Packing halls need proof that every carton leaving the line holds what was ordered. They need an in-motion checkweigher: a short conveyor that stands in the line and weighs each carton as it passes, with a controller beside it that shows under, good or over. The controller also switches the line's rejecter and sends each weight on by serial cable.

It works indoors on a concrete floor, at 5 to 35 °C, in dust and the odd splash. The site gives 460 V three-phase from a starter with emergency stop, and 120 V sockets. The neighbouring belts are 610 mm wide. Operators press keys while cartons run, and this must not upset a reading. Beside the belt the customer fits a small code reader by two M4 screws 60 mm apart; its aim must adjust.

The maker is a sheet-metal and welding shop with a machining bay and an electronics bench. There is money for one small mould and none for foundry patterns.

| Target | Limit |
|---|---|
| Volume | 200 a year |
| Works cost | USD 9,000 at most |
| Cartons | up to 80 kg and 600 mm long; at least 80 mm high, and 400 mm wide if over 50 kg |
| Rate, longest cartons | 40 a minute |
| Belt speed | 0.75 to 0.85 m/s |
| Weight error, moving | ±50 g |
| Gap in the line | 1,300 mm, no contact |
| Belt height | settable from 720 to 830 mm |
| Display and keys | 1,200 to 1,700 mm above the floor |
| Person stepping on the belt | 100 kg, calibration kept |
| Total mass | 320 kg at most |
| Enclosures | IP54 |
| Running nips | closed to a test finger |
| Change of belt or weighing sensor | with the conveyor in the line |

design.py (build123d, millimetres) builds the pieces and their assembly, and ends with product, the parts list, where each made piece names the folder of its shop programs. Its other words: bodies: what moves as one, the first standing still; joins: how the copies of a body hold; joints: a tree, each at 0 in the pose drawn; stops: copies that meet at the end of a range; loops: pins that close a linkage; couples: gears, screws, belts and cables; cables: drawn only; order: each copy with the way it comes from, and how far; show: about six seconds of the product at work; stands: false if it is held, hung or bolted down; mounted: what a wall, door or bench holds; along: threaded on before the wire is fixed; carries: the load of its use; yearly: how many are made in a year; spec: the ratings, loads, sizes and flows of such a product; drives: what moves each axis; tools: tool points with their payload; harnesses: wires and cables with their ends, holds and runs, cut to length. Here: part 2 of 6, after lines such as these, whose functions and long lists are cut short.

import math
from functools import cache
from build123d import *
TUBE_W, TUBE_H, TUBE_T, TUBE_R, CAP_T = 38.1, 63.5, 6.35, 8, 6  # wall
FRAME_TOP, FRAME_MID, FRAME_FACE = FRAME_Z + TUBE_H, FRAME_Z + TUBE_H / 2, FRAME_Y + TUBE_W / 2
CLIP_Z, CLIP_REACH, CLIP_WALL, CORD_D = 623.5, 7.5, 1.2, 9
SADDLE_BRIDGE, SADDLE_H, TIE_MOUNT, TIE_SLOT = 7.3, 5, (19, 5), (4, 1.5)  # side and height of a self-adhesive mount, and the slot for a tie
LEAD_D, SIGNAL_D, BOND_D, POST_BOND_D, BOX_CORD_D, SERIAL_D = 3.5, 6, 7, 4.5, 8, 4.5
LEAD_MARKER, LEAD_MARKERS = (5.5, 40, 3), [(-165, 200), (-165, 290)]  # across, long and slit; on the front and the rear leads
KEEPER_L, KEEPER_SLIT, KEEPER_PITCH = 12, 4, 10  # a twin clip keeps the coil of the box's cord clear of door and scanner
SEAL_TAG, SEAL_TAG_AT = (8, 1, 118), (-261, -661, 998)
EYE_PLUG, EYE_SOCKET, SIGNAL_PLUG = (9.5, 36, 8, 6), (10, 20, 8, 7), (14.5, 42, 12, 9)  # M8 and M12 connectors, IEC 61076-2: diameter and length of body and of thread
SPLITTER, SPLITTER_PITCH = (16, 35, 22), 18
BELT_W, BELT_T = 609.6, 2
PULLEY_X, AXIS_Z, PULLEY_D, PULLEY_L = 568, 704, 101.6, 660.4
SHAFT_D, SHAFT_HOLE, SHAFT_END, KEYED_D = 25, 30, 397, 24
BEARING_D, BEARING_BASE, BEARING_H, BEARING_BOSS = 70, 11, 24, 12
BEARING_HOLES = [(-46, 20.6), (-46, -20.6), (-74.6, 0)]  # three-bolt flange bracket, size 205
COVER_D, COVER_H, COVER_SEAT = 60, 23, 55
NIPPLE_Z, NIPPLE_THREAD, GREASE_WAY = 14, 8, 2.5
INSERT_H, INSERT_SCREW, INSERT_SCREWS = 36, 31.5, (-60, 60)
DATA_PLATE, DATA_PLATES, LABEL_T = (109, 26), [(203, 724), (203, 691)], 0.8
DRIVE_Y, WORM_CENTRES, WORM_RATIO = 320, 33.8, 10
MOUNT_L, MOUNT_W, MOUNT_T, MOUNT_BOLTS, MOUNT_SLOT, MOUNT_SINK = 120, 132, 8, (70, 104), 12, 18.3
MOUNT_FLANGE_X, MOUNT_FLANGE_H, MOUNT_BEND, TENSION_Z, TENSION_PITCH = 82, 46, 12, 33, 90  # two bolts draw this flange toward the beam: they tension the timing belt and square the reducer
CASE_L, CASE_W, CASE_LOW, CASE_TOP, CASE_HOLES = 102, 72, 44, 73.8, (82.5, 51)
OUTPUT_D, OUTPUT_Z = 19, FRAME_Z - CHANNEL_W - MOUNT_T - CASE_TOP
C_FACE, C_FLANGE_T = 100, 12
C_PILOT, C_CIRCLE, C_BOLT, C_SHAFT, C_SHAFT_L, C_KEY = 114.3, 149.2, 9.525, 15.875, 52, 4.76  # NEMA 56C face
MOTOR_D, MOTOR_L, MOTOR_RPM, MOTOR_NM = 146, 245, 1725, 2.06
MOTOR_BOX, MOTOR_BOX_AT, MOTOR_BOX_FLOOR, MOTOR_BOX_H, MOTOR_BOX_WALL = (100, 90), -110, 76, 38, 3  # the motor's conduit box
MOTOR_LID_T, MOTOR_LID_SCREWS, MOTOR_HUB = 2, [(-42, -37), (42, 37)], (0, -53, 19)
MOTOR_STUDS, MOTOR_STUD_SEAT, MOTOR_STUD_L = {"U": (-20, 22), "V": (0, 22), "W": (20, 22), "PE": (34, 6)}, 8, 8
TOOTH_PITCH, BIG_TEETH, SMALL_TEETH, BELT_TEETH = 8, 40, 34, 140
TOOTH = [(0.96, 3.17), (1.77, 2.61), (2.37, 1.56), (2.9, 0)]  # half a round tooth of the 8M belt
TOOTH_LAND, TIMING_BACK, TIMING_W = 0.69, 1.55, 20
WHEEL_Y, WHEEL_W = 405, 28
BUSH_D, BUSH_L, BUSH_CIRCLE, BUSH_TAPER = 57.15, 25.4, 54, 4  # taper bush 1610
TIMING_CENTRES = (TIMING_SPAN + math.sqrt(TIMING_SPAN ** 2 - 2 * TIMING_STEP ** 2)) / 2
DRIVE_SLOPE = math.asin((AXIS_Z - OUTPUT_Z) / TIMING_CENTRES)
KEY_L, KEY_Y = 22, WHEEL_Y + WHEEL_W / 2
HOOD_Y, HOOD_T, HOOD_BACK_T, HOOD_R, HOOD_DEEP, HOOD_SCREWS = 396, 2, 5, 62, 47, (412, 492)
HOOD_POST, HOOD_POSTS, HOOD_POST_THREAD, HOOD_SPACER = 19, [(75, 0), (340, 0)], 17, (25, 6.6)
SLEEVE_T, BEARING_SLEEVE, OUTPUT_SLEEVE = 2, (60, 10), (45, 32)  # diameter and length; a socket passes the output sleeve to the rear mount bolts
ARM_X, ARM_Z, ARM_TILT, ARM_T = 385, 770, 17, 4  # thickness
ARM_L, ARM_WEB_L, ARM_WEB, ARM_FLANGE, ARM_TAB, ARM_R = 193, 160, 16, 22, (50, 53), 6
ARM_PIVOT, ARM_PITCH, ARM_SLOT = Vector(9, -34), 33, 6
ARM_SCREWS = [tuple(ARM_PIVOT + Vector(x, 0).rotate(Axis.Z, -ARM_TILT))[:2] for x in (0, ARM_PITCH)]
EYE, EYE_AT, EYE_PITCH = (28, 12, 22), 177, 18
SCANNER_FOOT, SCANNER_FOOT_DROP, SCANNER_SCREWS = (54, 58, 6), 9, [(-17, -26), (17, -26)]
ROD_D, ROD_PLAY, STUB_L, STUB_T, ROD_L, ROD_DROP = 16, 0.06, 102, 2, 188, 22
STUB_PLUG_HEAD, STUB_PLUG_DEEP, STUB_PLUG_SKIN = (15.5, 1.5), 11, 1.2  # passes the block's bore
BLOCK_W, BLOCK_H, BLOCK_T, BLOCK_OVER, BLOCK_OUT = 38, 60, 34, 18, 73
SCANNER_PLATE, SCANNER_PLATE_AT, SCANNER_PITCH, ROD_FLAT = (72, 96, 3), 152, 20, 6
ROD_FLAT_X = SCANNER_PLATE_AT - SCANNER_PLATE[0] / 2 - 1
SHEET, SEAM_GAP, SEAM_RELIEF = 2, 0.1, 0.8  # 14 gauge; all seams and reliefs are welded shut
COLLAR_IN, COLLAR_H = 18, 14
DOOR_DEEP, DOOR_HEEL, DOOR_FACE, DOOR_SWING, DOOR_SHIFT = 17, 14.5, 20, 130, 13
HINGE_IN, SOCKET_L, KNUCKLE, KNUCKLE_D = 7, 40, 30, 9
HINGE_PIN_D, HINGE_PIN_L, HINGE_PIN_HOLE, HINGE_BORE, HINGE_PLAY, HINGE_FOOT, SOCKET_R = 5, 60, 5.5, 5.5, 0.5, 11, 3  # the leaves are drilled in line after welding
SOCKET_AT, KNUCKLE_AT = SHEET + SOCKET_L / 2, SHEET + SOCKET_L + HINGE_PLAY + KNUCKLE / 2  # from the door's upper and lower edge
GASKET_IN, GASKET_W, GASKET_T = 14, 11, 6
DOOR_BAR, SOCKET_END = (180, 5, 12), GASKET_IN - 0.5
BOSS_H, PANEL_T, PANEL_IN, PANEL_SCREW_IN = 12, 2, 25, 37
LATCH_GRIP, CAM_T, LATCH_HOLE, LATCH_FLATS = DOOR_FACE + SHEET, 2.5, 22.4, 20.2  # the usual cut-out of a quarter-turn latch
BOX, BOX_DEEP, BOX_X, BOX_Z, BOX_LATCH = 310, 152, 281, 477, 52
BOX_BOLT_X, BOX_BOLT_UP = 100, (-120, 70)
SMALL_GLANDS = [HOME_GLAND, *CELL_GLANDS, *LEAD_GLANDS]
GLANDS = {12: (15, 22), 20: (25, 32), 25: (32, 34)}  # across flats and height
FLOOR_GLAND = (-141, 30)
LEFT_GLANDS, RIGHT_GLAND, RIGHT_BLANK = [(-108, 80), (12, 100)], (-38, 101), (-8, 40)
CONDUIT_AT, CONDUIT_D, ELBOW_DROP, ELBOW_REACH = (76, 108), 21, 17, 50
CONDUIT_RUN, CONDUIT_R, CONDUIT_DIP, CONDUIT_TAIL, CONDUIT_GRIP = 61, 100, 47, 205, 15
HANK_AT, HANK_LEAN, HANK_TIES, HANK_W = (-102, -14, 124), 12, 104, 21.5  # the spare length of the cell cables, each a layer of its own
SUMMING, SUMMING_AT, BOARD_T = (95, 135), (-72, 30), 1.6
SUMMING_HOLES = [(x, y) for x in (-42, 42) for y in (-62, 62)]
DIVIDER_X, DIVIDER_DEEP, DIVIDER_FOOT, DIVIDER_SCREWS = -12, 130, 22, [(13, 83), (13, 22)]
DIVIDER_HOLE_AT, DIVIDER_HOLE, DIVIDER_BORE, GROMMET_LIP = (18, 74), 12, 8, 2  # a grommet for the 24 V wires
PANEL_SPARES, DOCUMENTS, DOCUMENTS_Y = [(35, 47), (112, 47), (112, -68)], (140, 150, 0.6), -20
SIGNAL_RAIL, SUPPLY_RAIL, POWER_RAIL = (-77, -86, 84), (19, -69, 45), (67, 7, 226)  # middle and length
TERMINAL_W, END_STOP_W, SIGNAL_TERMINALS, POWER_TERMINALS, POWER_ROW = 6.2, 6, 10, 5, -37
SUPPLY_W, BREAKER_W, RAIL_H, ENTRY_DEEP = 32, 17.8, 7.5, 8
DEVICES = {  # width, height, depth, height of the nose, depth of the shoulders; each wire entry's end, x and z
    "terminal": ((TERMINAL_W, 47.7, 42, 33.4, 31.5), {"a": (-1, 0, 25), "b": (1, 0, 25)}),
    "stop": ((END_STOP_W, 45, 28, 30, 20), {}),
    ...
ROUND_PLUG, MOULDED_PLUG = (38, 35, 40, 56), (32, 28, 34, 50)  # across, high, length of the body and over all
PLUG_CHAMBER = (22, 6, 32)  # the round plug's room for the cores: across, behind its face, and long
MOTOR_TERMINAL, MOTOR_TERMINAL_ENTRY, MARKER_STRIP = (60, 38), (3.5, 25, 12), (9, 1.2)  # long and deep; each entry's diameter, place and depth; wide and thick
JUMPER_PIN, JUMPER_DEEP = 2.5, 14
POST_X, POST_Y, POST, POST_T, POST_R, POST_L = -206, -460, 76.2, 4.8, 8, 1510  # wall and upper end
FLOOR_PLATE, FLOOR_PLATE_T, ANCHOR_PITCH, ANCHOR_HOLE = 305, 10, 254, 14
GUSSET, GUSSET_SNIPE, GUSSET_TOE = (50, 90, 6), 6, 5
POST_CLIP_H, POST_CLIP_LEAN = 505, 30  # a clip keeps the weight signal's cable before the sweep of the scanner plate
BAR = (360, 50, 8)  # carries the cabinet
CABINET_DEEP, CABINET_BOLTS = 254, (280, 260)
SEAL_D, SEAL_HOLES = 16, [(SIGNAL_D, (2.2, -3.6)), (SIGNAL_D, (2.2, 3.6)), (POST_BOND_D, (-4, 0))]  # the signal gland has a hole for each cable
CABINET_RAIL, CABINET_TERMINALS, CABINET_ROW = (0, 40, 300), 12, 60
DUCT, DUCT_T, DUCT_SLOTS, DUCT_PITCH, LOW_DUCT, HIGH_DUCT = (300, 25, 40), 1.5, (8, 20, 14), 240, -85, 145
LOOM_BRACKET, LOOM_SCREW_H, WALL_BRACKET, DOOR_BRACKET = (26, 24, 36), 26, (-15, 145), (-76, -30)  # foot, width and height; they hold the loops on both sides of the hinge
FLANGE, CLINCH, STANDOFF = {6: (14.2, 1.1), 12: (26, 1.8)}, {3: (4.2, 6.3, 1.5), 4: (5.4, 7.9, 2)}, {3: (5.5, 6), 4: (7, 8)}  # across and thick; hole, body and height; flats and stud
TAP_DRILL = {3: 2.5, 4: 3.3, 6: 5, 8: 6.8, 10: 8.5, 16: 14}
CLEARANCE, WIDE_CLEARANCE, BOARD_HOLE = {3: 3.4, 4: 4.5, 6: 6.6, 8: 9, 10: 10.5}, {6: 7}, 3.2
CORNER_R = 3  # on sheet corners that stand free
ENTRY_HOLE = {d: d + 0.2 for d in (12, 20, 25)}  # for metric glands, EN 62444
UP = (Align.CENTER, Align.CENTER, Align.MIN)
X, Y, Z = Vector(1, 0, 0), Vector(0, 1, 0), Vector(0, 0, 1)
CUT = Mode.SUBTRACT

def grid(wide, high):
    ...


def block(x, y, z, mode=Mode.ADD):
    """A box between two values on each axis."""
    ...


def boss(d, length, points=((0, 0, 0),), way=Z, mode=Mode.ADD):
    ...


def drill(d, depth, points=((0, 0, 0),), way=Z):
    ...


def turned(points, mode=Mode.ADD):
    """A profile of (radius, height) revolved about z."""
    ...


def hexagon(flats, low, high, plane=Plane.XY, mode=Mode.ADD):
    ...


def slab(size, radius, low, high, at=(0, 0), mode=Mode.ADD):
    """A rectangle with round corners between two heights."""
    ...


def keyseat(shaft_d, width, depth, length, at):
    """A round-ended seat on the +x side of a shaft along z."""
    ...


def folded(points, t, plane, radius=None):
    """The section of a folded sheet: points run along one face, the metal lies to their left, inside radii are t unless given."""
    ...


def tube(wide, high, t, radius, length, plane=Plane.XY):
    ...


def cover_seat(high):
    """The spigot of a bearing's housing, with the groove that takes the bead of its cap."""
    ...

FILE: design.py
@cache
def make_bearing_housing():
    (near, wide), _, (far, _) = BEARING_HOLES
    with BuildPart() as housing:
        with BuildSketch() as foot:
            half = [(0, BEARING_D / 2 - 1), (near - 5, wide + BEARING_BOSS), (far - 21, 0)]
            Polygon(*half, *[(x, -y) for x, y in half[1::-1]], align=None)
            fillet(foot.vertices().sort_by(Axis.X)[:3], BEARING_BOSS)
        extrude(amount=BEARING_BASE)
        turned([(0, 0), (BEARING_D / 2, 0), (BEARING_D / 2, BEARING_H - 3), (BEARING_D / 2 - 3, BEARING_H), *[(r, BEARING_H + z) for r, z in cover_seat(4)]])
        with BuildSketch(Plane.XZ):
            Polygon((far + 12, BEARING_BASE), (-30, BEARING_BASE), (-30, BEARING_H - 2), align=None)  # rib
        extrude(amount=3, both=True)
        turned([(0, 0), (17.1, 0), (17.1, 6.95), (22.05, 6.95), (22.05, 22.05), (20.5, 22.05), (20.5, 30), (0, 30)], CUT)
        drill(CLEARANCE[10], BEARING_H, BEARING_HOLES)
        drill(6, NIPPLE_THREAD, [(BEARING_D / 2, 0, NIPPLE_Z)], -X)  # M6 for the nipple
        drill(GREASE_WAY, BEARING_D / 2, [(0, 0, NIPPLE_Z)], X)
    return housing.part


@cache
def make_bearing_insert():
    with BuildPart() as insert:
        turned([(SHAFT_D / 2, 1), (17, 1), (17, 7), (22, 7), (22, 22), (17, 22), (17, INSERT_H), (SHAFT_D / 2, INSERT_H)])
        for turn in INSERT_SCREWS:
            drill(6, 20, [(0, 0, INSERT_SCREW)], X.rotate(Axis.Z, turn))  # M6 for the set screws
    return insert.part


@cache
def make_bearing_cap():
    with BuildPart() as cap:
        boss(COVER_D, COVER_H)
        fillet(cap.edges().sort_by(Axis.Z)[-1], 4)
        turned([(0, 0), *cover_seat(COVER_H - 3)], CUT)
    return cap.part


@cache
def make_grease_nipple():
    with BuildPart() as nipple:
        turned([(0, -5.5), (3, -5.5), (3, 3), (2.2, 4), (2.2, 6), (3.25, 7.5), (2, 10.5), (0, 10.5)])
        hexagon(7, 0, 3)
        drill(GREASE_WAY, 14, [(0, 0, -5.5)])  # shut at the tip by its ball
    return nipple.part


def make_belt():  # its ends meet in a flush spiral lace, whose pin is pulled to change it; drawn as one loop
    with BuildPart() as belt:
        with BuildSketch(Plane.XZ):
            SlotCenterToCenter(2 * PULLEY_X, PULLEY_D + 2 * BELT_T)
            SlotCenterToCenter(2 * PULLEY_X, PULLEY_D, mode=CUT)
        extrude(amount=BELT_W / 2, both=True)
    return belt.part


def make_data_plate():
    with BuildPart() as plate:
        slab(DATA_PLATE, 2, 0, LABEL_T)
    return plate.part


# ======== Drive
C_HOLES = grid(C_CIRCLE / math.sqrt(2), C_CIRCLE / math.sqrt(2))
MOTOR_BOX_PLANE = Plane((MOTOR_BOX_FLOOR, 0, MOTOR_BOX_AT), -Z, X)


def conduit_box():
    """Its floor on z = 0, with a stud for each phase and one for earth; the hub points to -y."""
    with BuildPart() as box:
        slab(MOTOR_BOX, 8, -26, MOTOR_BOX_H)
        slab([size - 2 * MOTOR_BOX_WALL for size in MOTOR_BOX], 8 - MOTOR_BOX_WALL, 0, MOTOR_BOX_H, mode=CUT)
        boss(12, MOTOR_BOX_H, MOTOR_LID_SCREWS)
        drill(4, 10, [(*p, MOTOR_BOX_H) for p in MOTOR_LID_SCREWS], -Z)  # M4
        boss(30, 10, [MOTOR_HUB], Y)
        drill(20, 12, [MOTOR_HUB], Y)  # M20 x 1.5
        boss(12, MOTOR_STUD_SEAT, MOTOR_STUDS.values())
        boss(4, MOTOR_STUD_SEAT + MOTOR_STUD_L, MOTOR_STUDS.values())
    return box.part


def make_motor_case():
    with BuildPart() as case:
        r = MOTOR_D / 2
        turned([(0, -MOTOR_L), (r - 8, -MOTOR_L), (r + 6, 14 - MOTOR_L), (r + 6, -175), (r, -175), (r, -32), (82.5, -22), (82.5, 0), (C_PILOT / 2, 0), (C_PILOT / 2, 3.5), (0, 3.5)])
        with BuildSketch(Plane.XY.offset(-MOTOR_L)):
            with PolarLocations(40, 16):
                SlotOverall(36, 6)  # fan grille
        extrude(amount=4, mode=CUT)
        add(MOTOR_BOX_PLANE.location * conduit_box())
        drill(C_SHAFT + 0.1, 64, [(0, 0, -60.1)])
        drill(35.1, 11.1, [(0, 0, -25.05)])
        drill(C_BOLT, 16, C_HOLES, -Z)  # 3/8-16
    return case.part


def make_motor_lid():
    with BuildPart() as lid:
        slab(MOTOR_BOX, 8, 0, MOTOR_LID_T)
        drill(CLEARANCE[4], MOTOR_LID_T, MOTOR_LID_SCREWS)
    return lid.part


def make_motor_shaft():
    with BuildPart() as shaft:
        boss(C_SHAFT, 60 + C_SHAFT_L, [(0, 0, -60)])
        boss(35, 11, [(0, 0, -25)])
        keyseat(C_SHAFT, C_KEY, 2.75, 35, 31)
    return shaft.part


def make_reducer_housing():
    """About the output axis y; the worm lies above it along x, the motor seats at -x."""
    worm = Plane((-C_FACE, 0, WORM_CENTRES), Y, X)
    with BuildPart() as housing:
        block((-CASE_L / 2, CASE_L / 2), (-CASE_W / 2, CASE_W / 2), (-CASE_LOW, CASE_TOP))
        fillet(housing.edges().filter_by(Axis.Z), 5)
        boss(80, CASE_W + 10, [(0, -CASE_W / 2 - 5, 0)], Y)  # bearing covers
        boss(56, C_FACE + CASE_L / 2 + 6, [worm.origin], X)
        boss(165, C_FLANGE_T, [worm.origin], X)
        with Locations(worm.offset(C_FLANGE_T)):
            Cone(60, 30, 24, align=UP)
        for height in (CASE_TOP - 6, -12, 9 - CASE_LOW):  # breather, level and drain plugs
            hexagon(10, 0, 6, Plane((CASE_L / 2, 22, height), Y, X))
        drill(C_PILOT + 0.05, 4.5, [worm.origin], X)  # NEMA 56C input
        drill(10.3, C_FLANGE_T, [worm.from_local_coords(p) for p in C_HOLES], X)
        drill(28.1, C_FACE + 44.1, [worm.origin], X)
        drill(36.1, 10.1, [worm.origin + X * 39.95], X)
        drill(56, 30, [(0, -15, 0)], Y)
        drill(OUTPUT_D + 0.1, CASE_W + 5, [(0, -34.1, 0)], Y)
        drill(8, 14, [(x, y, CASE_TOP) for x, y in grid(*CASE_HOLES)], -Z)  # M8
    return housing.part


def make_reducer_worm():
    """Along z from the motor's seat."""
    with BuildPart() as worm:
        turned([(0, 6), (14, 6), (14, 40), (18, 40), (18, 50), (14, 50), (14, 60), (10, 60), (10, C_FACE + 32), (14, C_FACE + 32), (14, C_FACE + 44), (0, C_FACE + 44)])
        drill(C_SHAFT + 0.025, C_SHAFT_L + 2)
        block((0, 10.2), (-C_KEY / 2, C_KEY / 2), (0, C_SHAFT_L + 2), CUT)
    return worm.part


def make_reducer_output():
    with BuildPart() as output:
        boss(OUTPUT_D, 34 + WHEEL_Y + WHEEL_W - DRIVE_Y, [(0, 0, -34)])
        boss(30, 29.9, [(0, 0, -14.95)])
        boss(2 * (WORM_CENTRES - 10.5), 20, [(0, 0, -10)])  # worm wheel
        keyseat(OUTPUT_D, 6, 3.5, KEY_L, KEY_Y - DRIVE_Y)
    return output.part


def make_reducer_plate():
    with BuildPart() as plate:
        extrude(folded([(-MOUNT_L / 2, 0), (MOUNT_FLANGE_X, 0), (MOUNT_FLANGE_X, MOUNT_FLANGE_H)], MOUNT_T, Plane.XZ, MOUNT_BEND), MOUNT_W / 2, both=True)
        fillet(plate.edges().filter_by(Axis.Z).group_by(Axis.X)[0] + plate.edges().filter_by(Axis.X).group_by(Axis.Z)[-1], 2 * CORNER_R)
        with BuildSketch():
            with Locations(*grid(*MOUNT_BOLTS)):
                SlotCenterToCenter(MOUNT_SLOT, CLEARANCE[8])
        extrude(amount=MOUNT_T, mode=CUT)
        with Locations(*[(x, y, MOUNT_T) for x, y in grid(*CASE_HOLES)]):
            CounterSinkHole(CLEARANCE[8] / 2, MOUNT_SINK / 2, counter_sink_angle=90)
        drill(WIDE_CLEARANCE[6], MOUNT_T, [(MOUNT_FLANGE_X, s * TENSION_PITCH / 2, TENSION_Z) for s in (-1, 1)], -X)
    return plate.part


def pitch_radius(teeth):
    return teeth * TOOTH_PITCH / (2 * math.pi)


STRAND_LEAN = math.asin((pitch_radius(BIG_TEETH) - pitch_radius(SMALL_TEETH)) / TIMING_CENTRES)
STRAND = TIMING_CENTRES * math.cos(STRAND_LEAN)


def on_timing_belt(s, h):
    """The point s along the loop from where it leaves the large pulley, h outside the pitch line."""
    big, small, a = pitch_radius(BIG_TEETH), pitch_radius(SMALL_TEETH), STRAND_LEAN
    wrap = small * (math.pi - 2 * a)
    if s < STRAND:
        return (big + h) * math.sin(a) + s * math.cos(a), (big + h) * math.cos(a) - s * math.sin(a)
    if s < STRAND + wrap:
        turn = math.pi / 2 - a - (s - STRAND) / small
        return TIMING_CENTRES + (small + h) * math.cos(turn), (small + h) * math.sin(turn)
    s -= STRAND + wrap
    if s < STRAND:
        return TIMING_CENTRES + (small + h) * math.sin(a) - s * math.cos(a), -(small + h) * math.cos(a) - s * math.sin(a)
    turn = a - math.pi / 2 - (s - STRAND) / big
    return (big + h) * math.cos(turn), (big + h) * math.sin(turn)


def make_timing_belt():
    tooth = [(-u, depth) for u, depth in TOOTH[::-1]] + TOOTH
    inside = [on_timing_belt((k + 0.5) * TOOTH_PITCH + u, -TOOTH_LAND - depth) for k in range(BELT_TEETH) for u, depth in tooth]
    (x0, y0), (x1, y1) = on_timing_belt(0, TIMING_BACK), on_timing_belt(STRAND, TIMING_BACK)
    with BuildPart() as belt:
        with BuildLine() as back:
            Line((x0, y0), (x1, y1))
            ThreePointArc((x1, y1), (TIMING_CENTRES + pitch_radius(SMALL_TEETH) + TIMING_BACK, 0), (x1, -y1))
            Line((x1, -y1), (x0, -y0))
            ThreePointArc((x0, -y0), (-pitch_radius(BIG_TEETH) - TIMING_BACK, 0), (x0, y0))
        extrude(Face(back.wire(), [Wire.make_polygon(inside)]), TIMING_W, dir=Z)
    return belt.part


def bush_cone(mode, tight=0):
    """The cone of a 1610 bush, large end at the pulley's outer face, with the half holes of its screws."""
    small = BUSH_D / 2 - BUSH_L * math.tan(math.radians(BUSH_TAPER))
    turned([(0, WHEEL_W - BUSH_L), (small + tight, WHEEL_W - BUSH_L), (BUSH_D / 2 + tight, WHEEL_W), (0, WHEEL_W)], mode)
    drill(C_BOLT, 16, [(0, s * BUSH_CIRCLE / 2, WHEEL_W) for s in (-1, 1)], -Z)


def make_timing_pulley(teeth, centre, belt_tooth):
    """belt_tooth: the number of a tooth of the belt that lies on this pulley."""
    r = pitch_radius(teeth) - TOOTH_LAND
    x, y = on_timing_belt((belt_tooth + 0.5) * TOOTH_PITCH, 0)
    with BuildPart() as pulley:
        with BuildSketch():
            Circle(r)
            with PolarLocations(r, teeth, math.degrees(math.atan2(y, x - centre))):
                Polygon((0.3, 3.2), (-2.2, 2.4), (-3.5, 1.1), (-3.5, -1.1), (-2.2, -2.4), (0.3, -3.2), align=None, mode=CUT)
        extrude(amount=WHEEL_W)
        boss(2 * r + 7, 3, [(0, 0, 0), (0, 0, WHEEL_W - 3)])  # flanges
        bush_cone(CUT)
        drill(53, WHEEL_W)
    return pulley.part


def make_taper_bush(bore, key_w, key_deep):
    with BuildPart() as bush:
        bush_cone(Mode.ADD, 0.015)
        drill(bore - 0.03, WHEEL_W)  # as drawn shut on its shaft
        block((0, bore / 2 + key_deep), (-key_w / 2, key_w / 2), (0, WHEEL_W), CUT)
        block((-BUSH_D, 0), (-0.75, 0.75), (0, WHEEL_W), CUT)  # slit
    return bush.part


def make_key(wide, high, length):
    with BuildPart() as key:
        with BuildSketch(Plane.YZ):
            SlotOverall(length, wide, rotation=90)
        extrude(amount=high)
    return key.part


def hood_outline(radius, low, high, mode=Mode.ADD):
    """From the drive pulley's axis along x to the reducer's."""
    with BuildSketch(Plane.XY.offset(low)) as outline:
        with Locations((TIMING_CENTRES / 2, 0)):
            SlotCenterToCenter(TIMING_CENTRES, 2 * radius)
    extrude(outline.sketch, high - low, mode=mode)


def drive_plane(y):
    """On the drive pulley's axis, x toward the reducer's, z to the rear."""
    return Plane((PULLEY_X, y, AXIS_Z), (-math.cos(DRIVE_SLOPE), 0, -math.sin(DRIVE_SLOPE)), Y)


def make_drive_guard_back():
    with BuildPart() as back:
        hood_outline(HOOD_R - HOOD_T - 1, 0, HOOD_BACK_T)
        drill(SHAFT_D + 7, HOOD_BACK_T)
        with BuildSketch():
            with Locations((TIMING_CENTRES, 0)):
                SlotCenterToCenter(MOUNT_SLOT, OUTPUT_D + 7, rotation=math.degrees(DRIVE_SLOPE))
        extrude(amount=HOOD_BACK_T, mode=CUT)
        drill(CLEARANCE[8], HOOD_BACK_T, HOOD_POSTS)
        drill(CLEARANCE[6], HOOD_BACK_T, [drive_plane(0).to_local_coords(Vector(x, 0, FRAME_MID)) for x in HOOD_SCREWS])
    return back.part


def shaft_sleeve(d, length):
    boss(d, length)
    drill(d - 2 * SLEEVE_T, length)


def make_bearing_sleeve():  # covers the turning set screws of the bearing that has no cap
    with BuildPart() as sleeve:
        shaft_sleeve(*BEARING_SLEEVE)
    return sleeve.part


def make_output_sleeve():  # covers the reducer's shaft
    with BuildPart() as sleeve:
        shaft_sleeve(*OUTPUT_SLEEVE)
    return sleeve.part


def make_drive_guard_rim():
    with BuildPart() as rim:
        hood_outline(HOOD_R, 0, HOOD_DEEP)
        hood_outline(HOOD_R - HOOD_T, 0, HOOD_DEEP, CUT)
        block((TIMING_CENTRES / 2 - 0.1, TIMING_CENTRES + HOOD_R), (-HOOD_R, HOOD_R), (0, HOOD_DEEP), CUT)  # two halves meet at the middle
    return rim.part


def make_drive_guard_face():
    with BuildPart() as face:
        hood_outline(HOOD_R, 0, HOOD_T)
        drill(CLEARANCE[8], HOOD_T, HOOD_POSTS)
    return face.part


def make_drive_guard_post():
    with BuildPart() as post:
        hexagon(HOOD_POST, 0, HOOD_DEEP - HOOD_BACK_T)
        drill(TAP_DRILL[8], HOOD_DEEP)
        drill(8, HOOD_POST_THREAD, [(0, 0, 0), (0, 0, HOOD_DEEP - HOOD_BACK_T - HOOD_POST_THREAD)])  # M8 from both ends
    return post.part


def make_drive_guard_spacer():
    with BuildPart() as spacer:
        boss(HOOD_SPACER[0], HOOD_Y - FRAME_FACE)
        drill(HOOD_SPACER[1], HOOD_Y - FRAME_FACE)
    return spacer.part


EYE_OUT = ARM_T + EYE[2] / 2


@cache
def make_right_eye_arm():
    """Along x from its heel, y up, z away from the side rail."""
    wide, high = ARM_TAB
    with BuildPart() as arm:
        extrude(folded([(-ARM_WEB, 0), (0, 0), (0, ARM_FLANGE)], ARM_T, Plane.YZ), ARM_WEB_L)
        block((ARM_WEB_L, ARM_L), (-ARM_T, 0), (2 * ARM_T, ARM_FLANGE))
        fillet(arm.edges().filter_by(Axis.Y).group_by(Axis.X)[-1], CORNER_R)
        with BuildSketch() as tab:
            Polygon((0, -2 * ARM_T), (0, -high), (wide, -high), (wide, -ARM_WEB), (ARM_WEB_L, -ARM_WEB), (ARM_WEB_L, -2 * ARM_T), align=None)
            fillet([corner for corner in tab.vertices() if corner.X < ARM_WEB_L and corner.Y < -2 * ARM_T], ARM_R)
            with Locations(ARM_SCREWS[0]):
                Circle(CLEARANCE[6] / 2, mode=CUT)
            with Locations(Pos(ARM_SCREWS[1]) * Rot(0, 0, 90 - ARM_TILT) * Pos(ARM_SLOT / 2, 0)):
                SlotCenterToCenter(ARM_SLOT, WIDE_CLEARANCE[6], mode=CUT)  # sets the height of the beam
        extrude(amount=ARM_T)
        drill(CLEARANCE[3], ARM_T, [(EYE_AT + s * EYE_PITCH / 2, 0, EYE_OUT) for s in (-1, 1)], -Y)
    return arm.part


def make_left_eye_arm():
    with BuildPart() as arm:
        mirror(make_right_eye_arm(), Plane.YZ)
    return arm.part


@cache
def make_photo_eye():
    """Hangs under y = 0 and looks along -z."""
    with BuildPart() as eye:
        Box(*EYE, align=(Align.CENTER, Align.MAX, Align.CENTER))
        fillet(eye.edges().filter_by(Axis.Y), 3)
        boss(7, 1, [(0, -EYE[1] / 2, -EYE[2] / 2)], -Z)  # lens
        drill(3, 8, [(s * EYE_PITCH / 2, 0, 0) for s in (-1, 1)], -Y)  # M3
    return eye.part


def make_scanner_foot():
    with BuildPart() as foot:
        slab(SCANNER_FOOT, 3, 0, SCANNER_FOOT[2], (0, -SCANNER_FOOT_DROP))
        drill(CLEARANCE[6], SCANNER_FOOT[2], SCANNER_SCREWS)
    return foot.part


def make_scanner_stub():
    with BuildPart() as stub:
        boss(ROD_D - ROD_PLAY, STUB_L - SCANNER_FOOT[2])
        chamfer(stub.edges().sort_by(Axis.Z)[-1], 0.5)
        drill(ROD_D - 2 * STUB_T, STUB_L)
    return stub.part


def make_stub_plug():
    bore = ROD_D - 2 * STUB_T
    with BuildPart() as plug:
        boss(*STUB_PLUG_HEAD)
        fillet(plug.edges().sort_by(Axis.Z)[-1], STUB_PLUG_SKIN)
        boss(bore - 2 * STUB_PLUG_SKIN, STUB_PLUG_DEEP, way=-Z)
        boss(bore + 0.6, 0.6, [(0, 0, -2.4 * k) for k in range(1, 5)])  # fins that the raw bore bends back
        drill(bore - 4 * STUB_PLUG_SKIN, STUB_PLUG_DEEP, way=-Z)
    return plug.part


def make_scanner_block():
    with BuildPart() as cross:
        block((-BLOCK_W / 2, BLOCK_W / 2), (BLOCK_OVER - BLOCK_H, BLOCK_OVER), (0, BLOCK_T))
        chamfer(cross.edges().filter_by(Axis.Z), 1)
        drill(ROD_D, BLOCK_T)
        drill(ROD_D, BLOCK_W, [(-BLOCK_W / 2, -ROD_DROP, BLOCK_T / 2)], X)
        drill(8, BLOCK_OVER, [(0, 0, BLOCK_T / 2)], Y)  # M8
        drill(6, BLOCK_T / 2, [(s * BLOCK_W / 4, -ROD_DROP, BLOCK_T / 2) for s in (-1, 1)])  # M6
    return cross.part


def make_scanner_rod():
    with BuildPart() as rod:
        boss(ROD_D - ROD_PLAY, ROD_L, [(-BLOCK_W / 2, 0, 0)], X)
        chamfer(rod.edges().filter_by(GeomType.CIRCLE), 1)
        block((ROD_FLAT_X, ROD_L), (-ROD_D, ROD_D), (ROD_FLAT, ROD_D), CUT)
        drill(4, ROD_D, [(SCANNER_PLATE_AT + s * SCANNER_PITCH / 2, 0, -ROD_D / 2) for s in (-1, 1)])  # M4
    return rod.part


def make_scanner_plate():
    with BuildPart() as plate:
        slab(SCANNER_PLATE, 16, 0, SCANNER_PLATE[2])
        drill(CLEARANCE[4], SCANNER_PLATE[2], [(s * SCANNER_PITCH / 2, 0) for s in (-1, 1)] + [(0, s * 1.5 * SCANNER_PITCH) for s in (-1, 1)])
    return plate.part


# ======== Enclosures: x to the right, y up, z from the back toward the door
def wrapper(size, deep, bolts, bolt_hole):
    """Back and sides, each side with its lip and the collar that meets the gasket."""
    h = size / 2
    side = [(h, 0), (h, deep), (h - COLLAR_IN, deep), (h - COLLAR_IN, deep + COLLAR_H)]
    extrude(folded([(-x, z) for x, z in side[::-1]] + side, SHEET, Plane.XZ), h, both=True)
    lip = h - COLLAR_IN + SHEET
    for s in (-1, 1):  # the collars and their bends run on to the lips of roof and floor, whose own collars butt against them
        block((-lip, lip), (s * (lip - SEAM_GAP), s * h), (deep - 2 * SHEET, deep + COLLAR_H), CUT)
    drill(bolt_hole, SHEET, bolts)


def end_wall(size, deep):
    """Roof or floor, the outer face on y = 0; its lip fits between the wrapper's."""
    inside, lip = size / 2 - SHEET - SEAM_GAP, size / 2 - COLLAR_IN + SHEET - SEAM_GAP
    extrude(folded([(0, SHEET), (0, deep), (-COLLAR_IN, deep), (-COLLAR_IN, deep + COLLAR_H)], SHEET, Plane.YZ), lip, both=True)
    for s in (-1, 1):
        block((s * (lip - 2 * SHEET), s * lip), (SHEET - COLLAR_IN, -2 * COLLAR_IN), (deep - 2 * SHEET, deep + COLLAR_H), CUT)
    with BuildSketch(Plane.XZ) as flat:
        with Locations((0, SHEET)):
            RectangleRounded(2 * inside, deep - 2 * SHEET - SEAM_GAP, SHEET, align=(Align.CENTER, Align.MIN))
        with Locations((0, deep)):
            Rectangle(2 * (lip + SEAM_RELIEF), 4 * SHEET, mode=CUT)  # an ear on each side of the bend reaches the wrapper's lip
    extrude(flat.sketch, SHEET)


def door(size, latch):
    """A pan with its outer face on z = 0, hinged at the left."""
    h = size / 2
    for plane in (Plane.XZ, Plane.YZ):
        extrude(folded([(h, -DOOR_DEEP), (h, 0), (-h, 0), (-h, -DOOR_DEEP)], SHEET, plane), h - 2 * SHEET, both=True)
    for s in (-1, 1):  # the flanges close the corners
        block((-h, h), (s * h, s * (h - SHEET)), (-DOOR_DEEP, -2 * SHEET))
        block((s * h, s * (h - SHEET)), (SHEET + 0.3 - h, h - SHEET - 0.3), (-DOOR_DEEP, -2 * SHEET))
    block((-h, SHEET - h), (SHEET - h, h - SHEET), (-DOOR_DEEP, -DOOR_HEEL), CUT)  # this flange swings past the collar
    for s in (-1, 1):
        y = s * (h - KNUCKLE_AT)
        block((-h, 2 * SHEET - h), (y - KNUCKLE / 2 - 1, y + KNUCKLE / 2 + 1), (-DOOR_DEEP, 0), CUT)  # clears the fixed hinge leaf; runs right through the bend
        drill(HINGE_PIN_HOLE, SHEET, [(HINGE_IN - h, s * h, -HINGE_IN)], Y * -s)  # lets the hinge pin in
    with BuildSketch() as hole:
        with Locations((h - latch, 0)):
            Circle(LATCH_HOLE / 2)
            Rectangle(LATCH_FLATS, LATCH_FLATS, mode=Mode.INTERSECT)
    extrude(hole.sketch, -SHEET, mode=CUT)


@cache
def make_door_bar():  # doubles a flange beside its hinge, for a push on the open door's far corner
    with BuildPart() as bar:
        Box(*DOOR_BAR, align=UP)
    return bar.part


def gasket_edges(size):
    """Side and corner radius of the outer and the inner edge."""
    return (size - 2 * GASKET_IN, 6), (size - 2 * (GASKET_IN + GASKET_W), 3)


def door_gasket(size):
    for (side, radius), mode in zip(gasket_edges(size), (Mode.ADD, CUT)):
        slab((side, side), radius, 0, GASKET_T, mode=mode)


def panel_screws(size):
    return grid(size - 2 * PANEL_SCREW_IN, size - 2 * PANEL_SCREW_IN)


def panel(size):
    slab((size - 2 * PANEL_IN, size - 2 * PANEL_IN), 4, 0, PANEL_T)
    drill(WIDE_CLEARANCE[6], PANEL_T, panel_screws(size))

def rail_screws(rail, upright=False):
    x, y, length = rail
    return [(x, y + s * (length / 2 - 9)) if upright else (x + s * (length / 2 - 9), y) for s in (-1, 1)]


BOX_BOLTS = [(s * BOX_BOLT_X, up) for s in (-1, 1) for up in BOX_BOLT_UP]
BOX_RAIL_SCREWS = rail_screws(SIGNAL_RAIL, True) + rail_screws(SUPPLY_RAIL) + rail_screws(POWER_RAIL, True)
SUMMING_POSTS = [(SUMMING_AT[0] + x, SUMMING_AT[1] + y) for x, y in SUMMING_HOLES]
DUCT_SCREWS = [(s * DUCT_PITCH / 2, y) for y in (LOW_DUCT, HIGH_DUCT) for s in (-1, 1)]
BOX_NUTS, CABINET_NUTS = BOX_RAIL_SCREWS + [(DIVIDER_X + x, y) for x, y in DIVIDER_SCREWS], rail_screws(CABINET_RAIL) + DUCT_SCREWS


def make_box_wrapper():
    with BuildPart() as shell:
        wrapper(BOX, BOX_DEEP, BOX_BOLTS, CLEARANCE[6])
        drill(ENTRY_HOLE[12], SHEET, [(-BOX / 2, *p) for p in SMALL_GLANDS], X)
        drill(ENTRY_HOLE[20], SHEET, [(-BOX / 2, *p) for p in LEFT_GLANDS], X)
        drill(ENTRY_HOLE[20], SHEET, [(BOX / 2, *p) for p in (RIGHT_GLAND, RIGHT_BLANK)], -X)
    return shell.part


def make_box_roof():
    with BuildPart() as roof:
        end_wall(BOX, BOX_DEEP)
    return roof.part


def make_box_floor():
    with BuildPart() as floor:
        end_wall(BOX, BOX_DEEP)
        drill(ENTRY_HOLE[20], SHEET, [(-CONDUIT_AT[0], 0, CONDUIT_AT[1])], -Y)
        drill(ENTRY_HOLE[12], SHEET, [(-FLOOR_GLAND[0], 0, FLOOR_GLAND[1])], -Y)
    return floor.part


def make_box_door():
    with BuildPart() as pan:
        door(BOX, BOX_LATCH)
    return pan.part


def make_box_gasket():
    with BuildPart() as gasket:
        door_gasket(BOX)
    return gasket.part


def make_box_panel():
    with BuildPart() as plate:
        panel(BOX)
        drill(CLINCH[4][0], PANEL_T, BOX_NUTS)
        drill(CLINCH[3][0], PANEL_T, SUMMING_POSTS)
        drill(CLEARANCE[4], PANEL_T, PANEL_SPARES)
    return plate.part


def make_divider():
    half = BOX / 2 - PANEL_IN
    with BuildPart() as divider:
        extrude(folded([(0, DIVIDER_DEEP), (0, 0), (DIVIDER_FOOT, 0)], SHEET, Plane.XZ.offset(-half)), half - 5)
        block((0, SHEET), (-half, half), (2 * SHEET, DIVIDER_DEEP))
        drill(CLEARANCE[4], SHEET, DIVIDER_SCREWS)
        drill(DIVIDER_HOLE, SHEET, [(0, *DIVIDER_HOLE_AT)], X)
    return divider.part


def make_edge_trim():
    with BuildPart() as trim:
        with BuildSketch(Plane.XZ):
            with Locations((0, -3)):
                RectangleRounded(10, 14, 3)
            Rectangle(SHEET - 0.3, 14, align=(Align.CENTER, Align.MAX), mode=CUT)
        extrude(amount=BOX / 2 - PANEL_IN, both=True)
    return trim.part


def make_summing_board():
    with BuildPart() as board:
        slab(SUMMING, 2, 0, BOARD_T)
        drill(BOARD_HOLE, BOARD_T, SUMMING_HOLES)
    return board.part


def make_document_pocket():
    with BuildPart() as pocket:
        slab(DOCUMENTS, 3, 0, DOCUMENTS[2])
    return pocket.part


@cache
def make_panel_boss():
    with BuildPart() as stud:
        boss(12, BOSS_H)
        drill(6, BOSS_H, [(0, 0, 2)])  # M6
    return stud.part


HINGE_EDGE = 2 * SHEET - HINGE_IN
HINGE_REBATE = [Vector(*p).rotate(Axis.Z, DOOR_SWING) for p in ((0, KNUCKLE_D / 2), (HINGE_EDGE, KNUCKLE_D / 2), (HINGE_EDGE, HINGE_IN + 0.5))]


@cache
def make_hinge_pin_leaf():
    """The axis is y. The leaf stands on the enclosure's lip, and a square rebate in it stops the open door's edge."""
    toe, lip = HINGE_EDGE + HINGE_FOOT, HINGE_IN - DOOR_FACE
    with BuildPart() as leaf:
        with BuildSketch(Plane.XZ):
            Polygon((0, 0), *HINGE_REBATE, (HINGE_EDGE, lip), (toe, lip), (toe, lip + 2), (KNUCKLE_D / 2, 0), align=None)
            Circle(KNUCKLE_D / 2)
            Circle(HINGE_BORE / 2, mode=CUT)
        extrude(amount=KNUCKLE / 2, both=True)
    return leaf.part


@cache
def make_hinge_socket_leaf():
    """Fills the door's corner beside the gasket, so that the door's flanges take the moment of the stop."""
    inside = HINGE_IN - SHEET
    with BuildPart() as leaf:
        block((-inside, SOCKET_END - HINGE_IN), (-SOCKET_L / 2, SOCKET_L / 2), (-inside, inside))
        chamfer(leaf.edges().group_by(Axis.Z)[-1], SHEET)
        fillet(leaf.edges().filter_by(Axis.Y).group_by(Axis.Z)[0], SOCKET_R)
        drill(HINGE_PIN_D, SOCKET_L, [(0, -SOCKET_L / 2, 0)], Y)
    return leaf.part


@cache
def make_hinge_pin():  # three grooves swell its outer half by 0.25, which holds it in the door's leaf
    with BuildPart() as pin:
        boss(HINGE_PIN_D, HINGE_PIN_L)
        chamfer(pin.edges().filter_by(GeomType.CIRCLE), 0.6)  # finds the knuckle
    return pin.part


@cache
def make_latch_housing():
    with BuildPart() as housing:
        with BuildSketch():
            Circle(11)
            Rectangle(20, 20, mode=Mode.INTERSECT)
        extrude(amount=-(LATCH_GRIP - 0.1))
        turned([(0, 0), (13, 0), (13, 2.5), (11, 4.5), (0, 4.5)])
        drill(12.1, 30, [(0, 0, -25)])
        drill(16.1, 10, [(0, 0, -3)])
    return housing.part


@cache
def make_latch_insert():
    with BuildPart() as insert:
        turned([(0, -LATCH_GRIP), (6, -LATCH_GRIP), (6, -3), (8, -3), (8, 4.5), (0, 4.5)])
        block((-4, 4), (-4, 4), (-LATCH_GRIP - CAM_T + 0.2, -LATCH_GRIP))  # square drive
        block((-8, 8), (-1, 1), (1.5, 4.5), CUT)  # screwdriver slot
        drill(6, 10, [(0, 0, -LATCH_GRIP - CAM_T)])  # M6
    return insert.part


def make_latch_cam(latch):
    reach = latch - 8
    with BuildPart() as cam:
        slab((reach + 9, 18), 6, -CAM_T, 0, ((reach - 9) / 2, 0))
        block((-4.05, 4.05), (-4.05, 4.05), (-CAM_T, 0), CUT)
        with BuildSketch(Plane.YZ.offset(13)):
            Polygon((-9, 0), (-9, 0.2 - CAM_T), (0, 0), align=None)  # ramp that draws the door onto its gasket
        extrude(amount=reach, mode=CUT)
    return cam.part


@cache
def make_gland(d, bore, threaded=8):
    """Seats on z = 0, the thread toward -z."""
    flats, high = GLANDS[d]
    with BuildPart() as gland:
        r = flats / 2
        turned([(0, -threaded), (d / 2, -threaded), (d / 2, 0), (r - 1.5, 1), (r - 1.5, 0.7 * high), (r - 2, 0.88 * high), (bore / 2 + 1, high), (0, high)])
        hexagon(flats, 0, 0.2 * high)
        hexagon(flats, 0.3 * high, 0.7 * high)
        drill(bore, high + threaded, [(0, 0, -threaded)])
    return gland.part


def make_multiple_gland():
    with BuildPart() as gland:
        add(make_gland(25, SEAL_D))
        boss(SEAL_D, 16, [(0, 0, 17)])  # sealing insert
        for d, at in SEAL_HOLES:
            drill(d, 34, [at])
    return gland.part


@cache
def make_lock_nut(d, flats, high):
    with BuildPart() as nut:
        hexagon(flats, 0, high)
        drill(d, high)
    return nut.part


@cache
def make_blanking_plug():
    with BuildPart() as plug:
        boss(20, 8, way=-Z)
        hexagon(24, 0, 8)
    return plug.part


def make_conduit_elbow():
    outlet = Plane((0, 0, ELBOW_DROP), Y, X)
    with BuildPart() as elbow:
        turned([(0, -10), (10, -10), (10, 0), (14, 0), (14, ELBOW_DROP + 6), (8, ELBOW_DROP + 12.5), (0, ELBOW_DROP + 12.5)])
        boss(24, ELBOW_REACH, [outlet.origin], X)
        hexagon(29, ELBOW_REACH - 16, ELBOW_REACH, outlet)
        drill(15, ELBOW_DROP + 18, [(0, 0, -10)])
        drill(14, ELBOW_REACH, [outlet.origin], X)
        drill(CONDUIT_D, CONDUIT_GRIP, [outlet.origin + X * ELBOW_REACH], -X)
    return elbow.part


CONDUIT_WAY = X.rotate(Axis.Y, CONDUIT_DIP)
CONDUIT_KNEE = Vector(CONDUIT_RUN, 0, -CONDUIT_R) + (Z * CONDUIT_R).rotate(Axis.Y, CONDUIT_DIP)
CONDUIT_END = CONDUIT_KNEE + CONDUIT_WAY * CONDUIT_TAIL


def make_conduit():
    with BuildPart() as conduit:
        with BuildLine() as path:
            Line((0, 0, 0), X * CONDUIT_RUN)
            TangentArc(X * CONDUIT_RUN, CONDUIT_KNEE, tangent=X)
            Line(CONDUIT_KNEE, CONDUIT_END)
        with BuildSketch(Plane.YZ):
            Circle(CONDUIT_D / 2)
            Circle(CONDUIT_D / 2 - 2.5, mode=CUT)
        sweep(path=path.wire())
    return conduit.part


def make_conduit_connector():
    with BuildPart() as connector:
        hexagon(28, -CONDUIT_GRIP, 4)
        boss(20, 16)
        drill(15, 16)
        drill(CONDUIT_D, CONDUIT_GRIP, way=-Z)
    return connector.part


def plug_blades():
    """NEMA 5-15P: two blades and the earth pin, out of the face on x = 0."""
    for s in (-1, 1):
        block((0, 16), (s * 5.6, s * 7.1), (0, 6.4))
    boss(4.8, 21, [(0, 0, -8.7)], X)


def make_mains_plug():
    """A round shell with two grip flats, and a cord clamp that two screws draw shut."""
    (d, flats, shell, length), (room, wall, deep) = ROUND_PLUG, PLUG_CHAMBER
    with BuildPart() as plug:
        boss(d, shell, way=-X)
        fillet(plug.edges().filter_by(GeomType.CIRCLE), 2)
        Box(2 * shell, d, flats, mode=Mode.INTERSECT)
        boss(0.6 * d, length, way=-X)
        slab((length - shell - 4, d - 4), 3, -6, 6, (-(length + shell) / 2, 0))
        boss(5.5, 2, [(-(length + shell) / 2, s * (d / 2 - 5.5), 6) for s in (-1, 1)])
        drill(5, 4, [(0, s * 11.5, -7) for s in (-1, 1)], -X)  # the screws that close the shell
        drill(room, deep, [(-wall, 0, 0)], -X)
        drill(BOX_CORD_D, length - wall, [(-wall, 0, 0)], -X)
        plug_blades()
    return plug.part


def make_cabinet_mains_plug():
    wide, high, grip, length = MOULDED_PLUG
    with BuildPart() as plug:
        for x, share in ((0, 1), (grip / 2, 1), (grip, 0.7)):
            with BuildSketch(Plane.YZ.offset(-x)):
                RectangleRounded(share * wide, share * high, share * high / 3)
        loft(ruled=True)
        boss(CORD_D + 3, length, way=-X)
        boss(CORD_D + 7, 2, [(-x, 0, 0) for x in range(grip + 2, length, 4)], -X)  # ribs of the strain relief
        plug_blades()
    return plug.part


def make_din_rail(length):
    """Top-hat rail 35 x 7.5 along x."""
    half = [(13.5, 0), (13.5, 6.5), (17.5, 6.5), (17.5, 7.5), (12.5, 7.5), (12.5, 1)]
    with BuildPart() as rail:
        with BuildSketch(Plane.YZ):
            Polygon(*half, *[(-y, z) for y, z in half[::-1]], align=None)
        extrude(amount=length / 2, both=True)
        drill(CLEARANCE[4], 1, rail_screws((0, 0, length)))
        if slots := int((length - 30) // 25):
            with BuildSketch():
                with GridLocations(25, 0, slots, 1):
                    SlotOverall(15, 5.2)
            extrude(amount=1, mode=CUT)
    return rail.part


def rail_foot(x):
    block(x, (-16, 16), (2, RAIL_H), CUT)
    block(x, (-17.6, 17.6), (RAIL_H - 1.2, RAIL_H), CUT)


@cache
def make_rail_device(kind):
    """Placed as the rail that it clips on."""
    (wide, high, deep, nose, shoulder), entries = DEVICES[kind]
    x, top = (-wide / 2, wide / 2), RAIL_H + deep
    with BuildPart() as device:
        block(x, (-high / 2, high / 2), (2, RAIL_H + shoulder))
        block(x, (-nose / 2, nose / 2), (2, top))
        rail_foot(x)
        for end, aside, z in entries.values():
            block((aside - 2, aside + 2), (end * high / 2, end * (high / 2 - ENTRY_DEEP)), (z - 4, z + 4), CUT)
            drill(3.5, top - z - 8, [(aside, end * (high / 2 - ENTRY_DEEP + 3), top)], -Z)  # down to the clamp screw
        if kind == "terminal":
            drill(JUMPER_PIN, JUMPER_DEEP + 1, [(0, 0, top)], -Z)
        if kind == "stop":
            drill(3.5, 6, [(0, 0, top)], -Z)
        if kind == "breaker":
            block((-6, 6), (2, 8), (top, top + 7))  # toggle
    return device.part


@cache
def make_spring_terminal():
    """Placed as the rail that it clips on; the cores are pushed in from the front."""
    (length, deep), (d, entry, entry_deep) = MOTOR_TERMINAL, MOTOR_TERMINAL_ENTRY
    x, top = (-TERMINAL_W / 2, TERMINAL_W / 2), RAIL_H + deep
    with BuildPart() as terminal:
        block(x, (-length / 2, length / 2), (2, top))
        chamfer(terminal.edges().filter_by(Axis.X).group_by(Axis.Z)[-1], 2)
        rail_foot(x)
        drill(d, entry_deep, [(0, s * entry, top) for s in (-1, 1)], -Z)
        with Locations(*[(0, s * share * entry, top) for s in (-1, 1) for share in (0.4, 0.7)]):
            Box(3, 4, entry_deep, mode=CUT)  # test sockets, and the shafts by which the springs are opened
        drill(JUMPER_PIN, 5, [(0, 0, top)], -Z)
    return terminal.part


def make_marker_strip(poles):
    with BuildPart() as strip:
        Box(poles * TERMINAL_W, *MARKER_STRIP, align=UP)
        boss(JUMPER_PIN, 4, [((k - (poles - 1) / 2) * TERMINAL_W, 0) for k in range(poles)], -Z)
    return strip.part


@cache
def make_jumper(poles):
    with BuildPart() as jumper:
        Box(poles * TERMINAL_W - 1, 4, 3, align=UP)
        boss(JUMPER_PIN, JUMPER_DEEP, [((k - (poles - 1) / 2) * TERMINAL_W, 0) for k in range(poles)], -Z)
    return jumper.part


@cache
def make_wire_duct():
    (length, wide, high), (slot, pitch, slots) = DUCT, DUCT_SLOTS
    with BuildPart() as duct:
        Box(length, wide, high, align=UP)
        block((-length / 2, length / 2), (DUCT_T - wide / 2, wide / 2 - DUCT_T), (DUCT_T, high), CUT)
        with Locations((0, 0, 10)), GridLocations(pitch, 0, slots, 1):
            Box(slot, wide, high, align=UP, mode=CUT)
        with Locations((0, 0, high - 3)), GridLocations(0, wide, 1, 2):
            Box(length, 1.2, 2, mode=CUT)  # grooves for the lid
        drill(CLEARANCE[4], DUCT_T, [(s * DUCT_PITCH / 2, 0) for s in (-1, 1)])
    return duct.part


@cache
def make_duct_lid():
    side = DUCT[1] / 2
    half = [(side + 1.2, DUCT_T), (side + 1.2, -4), (side, -4), (side - 0.5, -2.1), (side, -2.1), (side, 0)]
    with BuildPart() as lid:
        with BuildSketch(Plane.YZ):
            Polygon(*half, *[(-y, z) for y, z in half[::-1]], align=None)
        extrude(amount=DUCT[0] / 2, both=True)
    return lid.part


@cache
def make_loom_bracket():
    foot, wide, high = LOOM_BRACKET
    with BuildPart() as bracket:
        extrude(folded([(0, high), (0, 0), (foot, 0)], SHEET, Plane.XZ), wide / 2, both=True)
        fillet(bracket.edges().filter_by(Axis.X).group_by(Axis.Z)[-1], CORNER_R)
        drill(CLEARANCE[4], SHEET, [(0, 0, LOOM_SCREW_H)], X)
    return bracket.part


@cache
def make_tie_mount():
    """Stuck on z = 0; the cable lies along x on its bridge."""
    (side, high), (slot, gap) = TIE_MOUNT, TIE_SLOT
    with BuildPart() as mount:
        slab((side, side), 2, 0, high - 2 * gap)
        block((-slot, slot), (-2.5, 2.5), (0, high))
        block((-slot / 2, slot / 2), (-2.5, 2.5), (high - 2 * gap, high - gap), CUT)
    return mount.part


@cache
def make_grommet(hole, bore, wall):
    """The wall lies between z = 0 and its thickness; the tapered lip is pushed through it."""
    with BuildPart() as grommet:
        boss(hole + 2 * GROMMET_LIP, GROMMET_LIP, [(0, 0, wall)])
        fillet(grommet.edges().filter_by(GeomType.CIRCLE), 0.4 * GROMMET_LIP)
        boss(hole, wall)
        with Locations((0, 0, -GROMMET_LIP)):
            Cone((hole - GROMMET_LIP / 2) / 2, (hole + GROMMET_LIP) / 2, GROMMET_LIP, align=UP)
        drill(bore, wall + 2 * GROMMET_LIP, [(0, 0, -GROMMET_LIP)])
    return grommet.part


@cache
def make_earth_stud():
    with BuildPart() as stud:
        boss(12, 1)  # the lugs seat on this flange
        boss(6, 12)
    return stud.part


def clip_eye(d):
    """A large loop stands further off, to leave the driver room."""
    return CLIP_REACH + (d if d > SIGNAL_D else d / 2), CLIP_WALL + d / 2 + 0.1


@cache
def make_cable_clip(d):
    """Screwed at the origin; the cable runs along x beside it, toward +y."""
    with BuildPart() as clip:
        block((-5, 5), (-5, clip_eye(d)[0]), (0, 2 * CLIP_WALL))
        boss(d + 2 * CLIP_WALL, 10, [(-5, *clip_eye(d))], X)
        drill(d, 10, [(-5, *clip_eye(d))], X)
        drill(4.4, 2 * CLIP_WALL)
    return clip.part


@cache
def make_cable_saddle():
    with BuildPart() as saddle:
        turned([(2.2, 0), (11, 0), (11, 3), (9, SADDLE_H), (5.5, SADDLE_H), (5.5, 2.4), (2.2, 2.4)])
        with Locations((0, 0, 2.4)):
            Box(TIE_SLOT[0], 22, TIE_SLOT[1], align=UP, mode=CUT)  # the tie goes round the rim
    return saddle.part


@cache
def make_lead_marker():
    d, length, slit = LEAD_MARKER
    with BuildPart() as sleeve:
        boss(d, length, [(-length / 2, 0, 0)], X)
        drill(LEAD_D, length, [(-length / 2, 0, 0)], X)
        block((-length / 2, length / 2), (-slit / 2, slit / 2), (-d / 2, 0), CUT)
    return sleeve.part


@cache
def make_cord_keeper():
    eyes = [(-KEEPER_L / 2, 0, s * KEEPER_PITCH / 2) for s in (-1, 1)]
    with BuildPart() as keeper:
        for eye in eyes:
            boss(BOX_CORD_D + 2 * CLIP_WALL, KEEPER_L, [eye], X)
        block((-KEEPER_L / 2, KEEPER_L / 2), (-BOX_CORD_D / 2, BOX_CORD_D / 2), (-KEEPER_PITCH / 2, KEEPER_PITCH / 2))
        drill(BOX_CORD_D, KEEPER_L, eyes, X)
        with Locations((0, 0, -KEEPER_PITCH), (0, 0, KEEPER_PITCH)):
            Box(KEEPER_L, KEEPER_SLIT, KEEPER_PITCH, mode=CUT)
    return keeper.part


def make_seal_tag():
    """Hangs by the hole at the origin."""
    wide, t, length = SEAL_TAG
    with BuildPart() as tag:
        with BuildSketch(Plane.XZ):
            with Locations((0, (wide - length) / 2)):
                RectangleRounded(wide, length, 2)
            Circle(1, mode=CUT)
        extrude(amount=t / 2, both=True)
    return tag.part


def connector_body(d, length, lead):
    """A coupling ring, a moulded grip and a tail that holds the lead."""
    r = d / 2
    turned([(0, 0), (r, 0), (r, d - 1), (r - 0.5, d - 1), (r - 0.5, 0.75 * length), (lead / 2 + 1, length), (0, length)])
    drill(lead, lead, [(0, 0, length)], -Z)


@cache
def make_round_plug(sizes, lead):
    with BuildPart() as plug:
        connector_body(*sizes[:2], lead)
        boss(*sizes[2:], way=-Z)
    return plug.part


@cache
def make_eye_socket():
    with BuildPart() as socket:
        connector_body(*EYE_SOCKET[:2], LEAD_D)
        drill(*EYE_SOCKET[2:])
    return socket.part


def make_signal_splitter():
    with BuildPart() as splitter:
        slab(SPLITTER, 7, -SPLITTER[2], 0)
        fillet(splitter.edges().group_by(Axis.Z)[0], 2)
        boss(SIGNAL_PLUG[0], 12, [(0, 0, 2 - SPLITTER[2])], -Z)  # the capped third port
        drill(SIGNAL_PLUG[2], SIGNAL_PLUG[3] + 1, [(0, s * SPLITTER_PITCH / 2) for s in (-1, 1)], -Z)
    return splitter.part


@cache
def make_hank_tie(wide=4.8, t=1.3):
    with BuildPart() as tie:
        slab((HANK_W + 2 * t, HANK_W + 2 * t), 3 + t, -wide / 2, wide / 2)
        block((HANK_W / 2 + 0.5, HANK_W / 2 + t + wide), (-0.8 * wide, 0.8 * wide), (-0.8 * wide, 0.8 * wide))
        slab((HANK_W, HANK_W), 3, -wide / 2, wide / 2, mode=CUT)
    return tie.part


@cache
def make_cable_tie(bore, wide=4.8, t=1.3):
    with BuildPart() as tie:
        Cylinder(bore / 2 + t, wide)
        block((bore / 2 + 0.5, bore / 2 + t + wide), (-0.8 * wide, 0.8 * wide), (-0.8 * wide, 0.8 * wide))
        Cylinder(bore / 2, wide, mode=CUT)
    return tie.part


# ======== Post and controller
def make_post():
    with BuildPart() as post:
        tube(POST, POST, POST_T, POST_R, POST_L)
        drill(4, POST_T, [(POST / 2, 0, POST_CLIP_H)], -X)  # M4
    return post.part


def make_post_plate():
    with BuildPart() as plate:
        slab((FLOOR_PLATE, FLOOR_PLATE), 8, 0, FLOOR_PLATE_T)
        drill(ANCHOR_HOLE, FLOOR_PLATE_T, grid(ANCHOR_PITCH, ANCHOR_PITCH) + [(0, 0)])  # anchors, and the drain of the post
    return plate.part


def make_post_gusset():
    wide, high, t = GUSSET
    with BuildPart() as gusset:
        with BuildSketch():
            Polygon((GUSSET_SNIPE, 0), (wide, 0), (wide, GUSSET_TOE), (GUSSET_TOE, high), (0, high), (0, GUSSET_SNIPE), align=None)
        extrude(amount=t)
    return gusset.part


def make_post_cap():
    with BuildPart() as cap:
        slab((POST, POST), POST_R, 0, CAP_T)
    return cap.part


def make_cabinet_bar():
    with BuildPart() as bar:
        slab(BAR, 5, 0, BAR[2])
        drill(8, BAR[2], [(s * CABINET_BOLTS[0] / 2, 0) for s in (-1, 1)])  # M8
    return bar.part
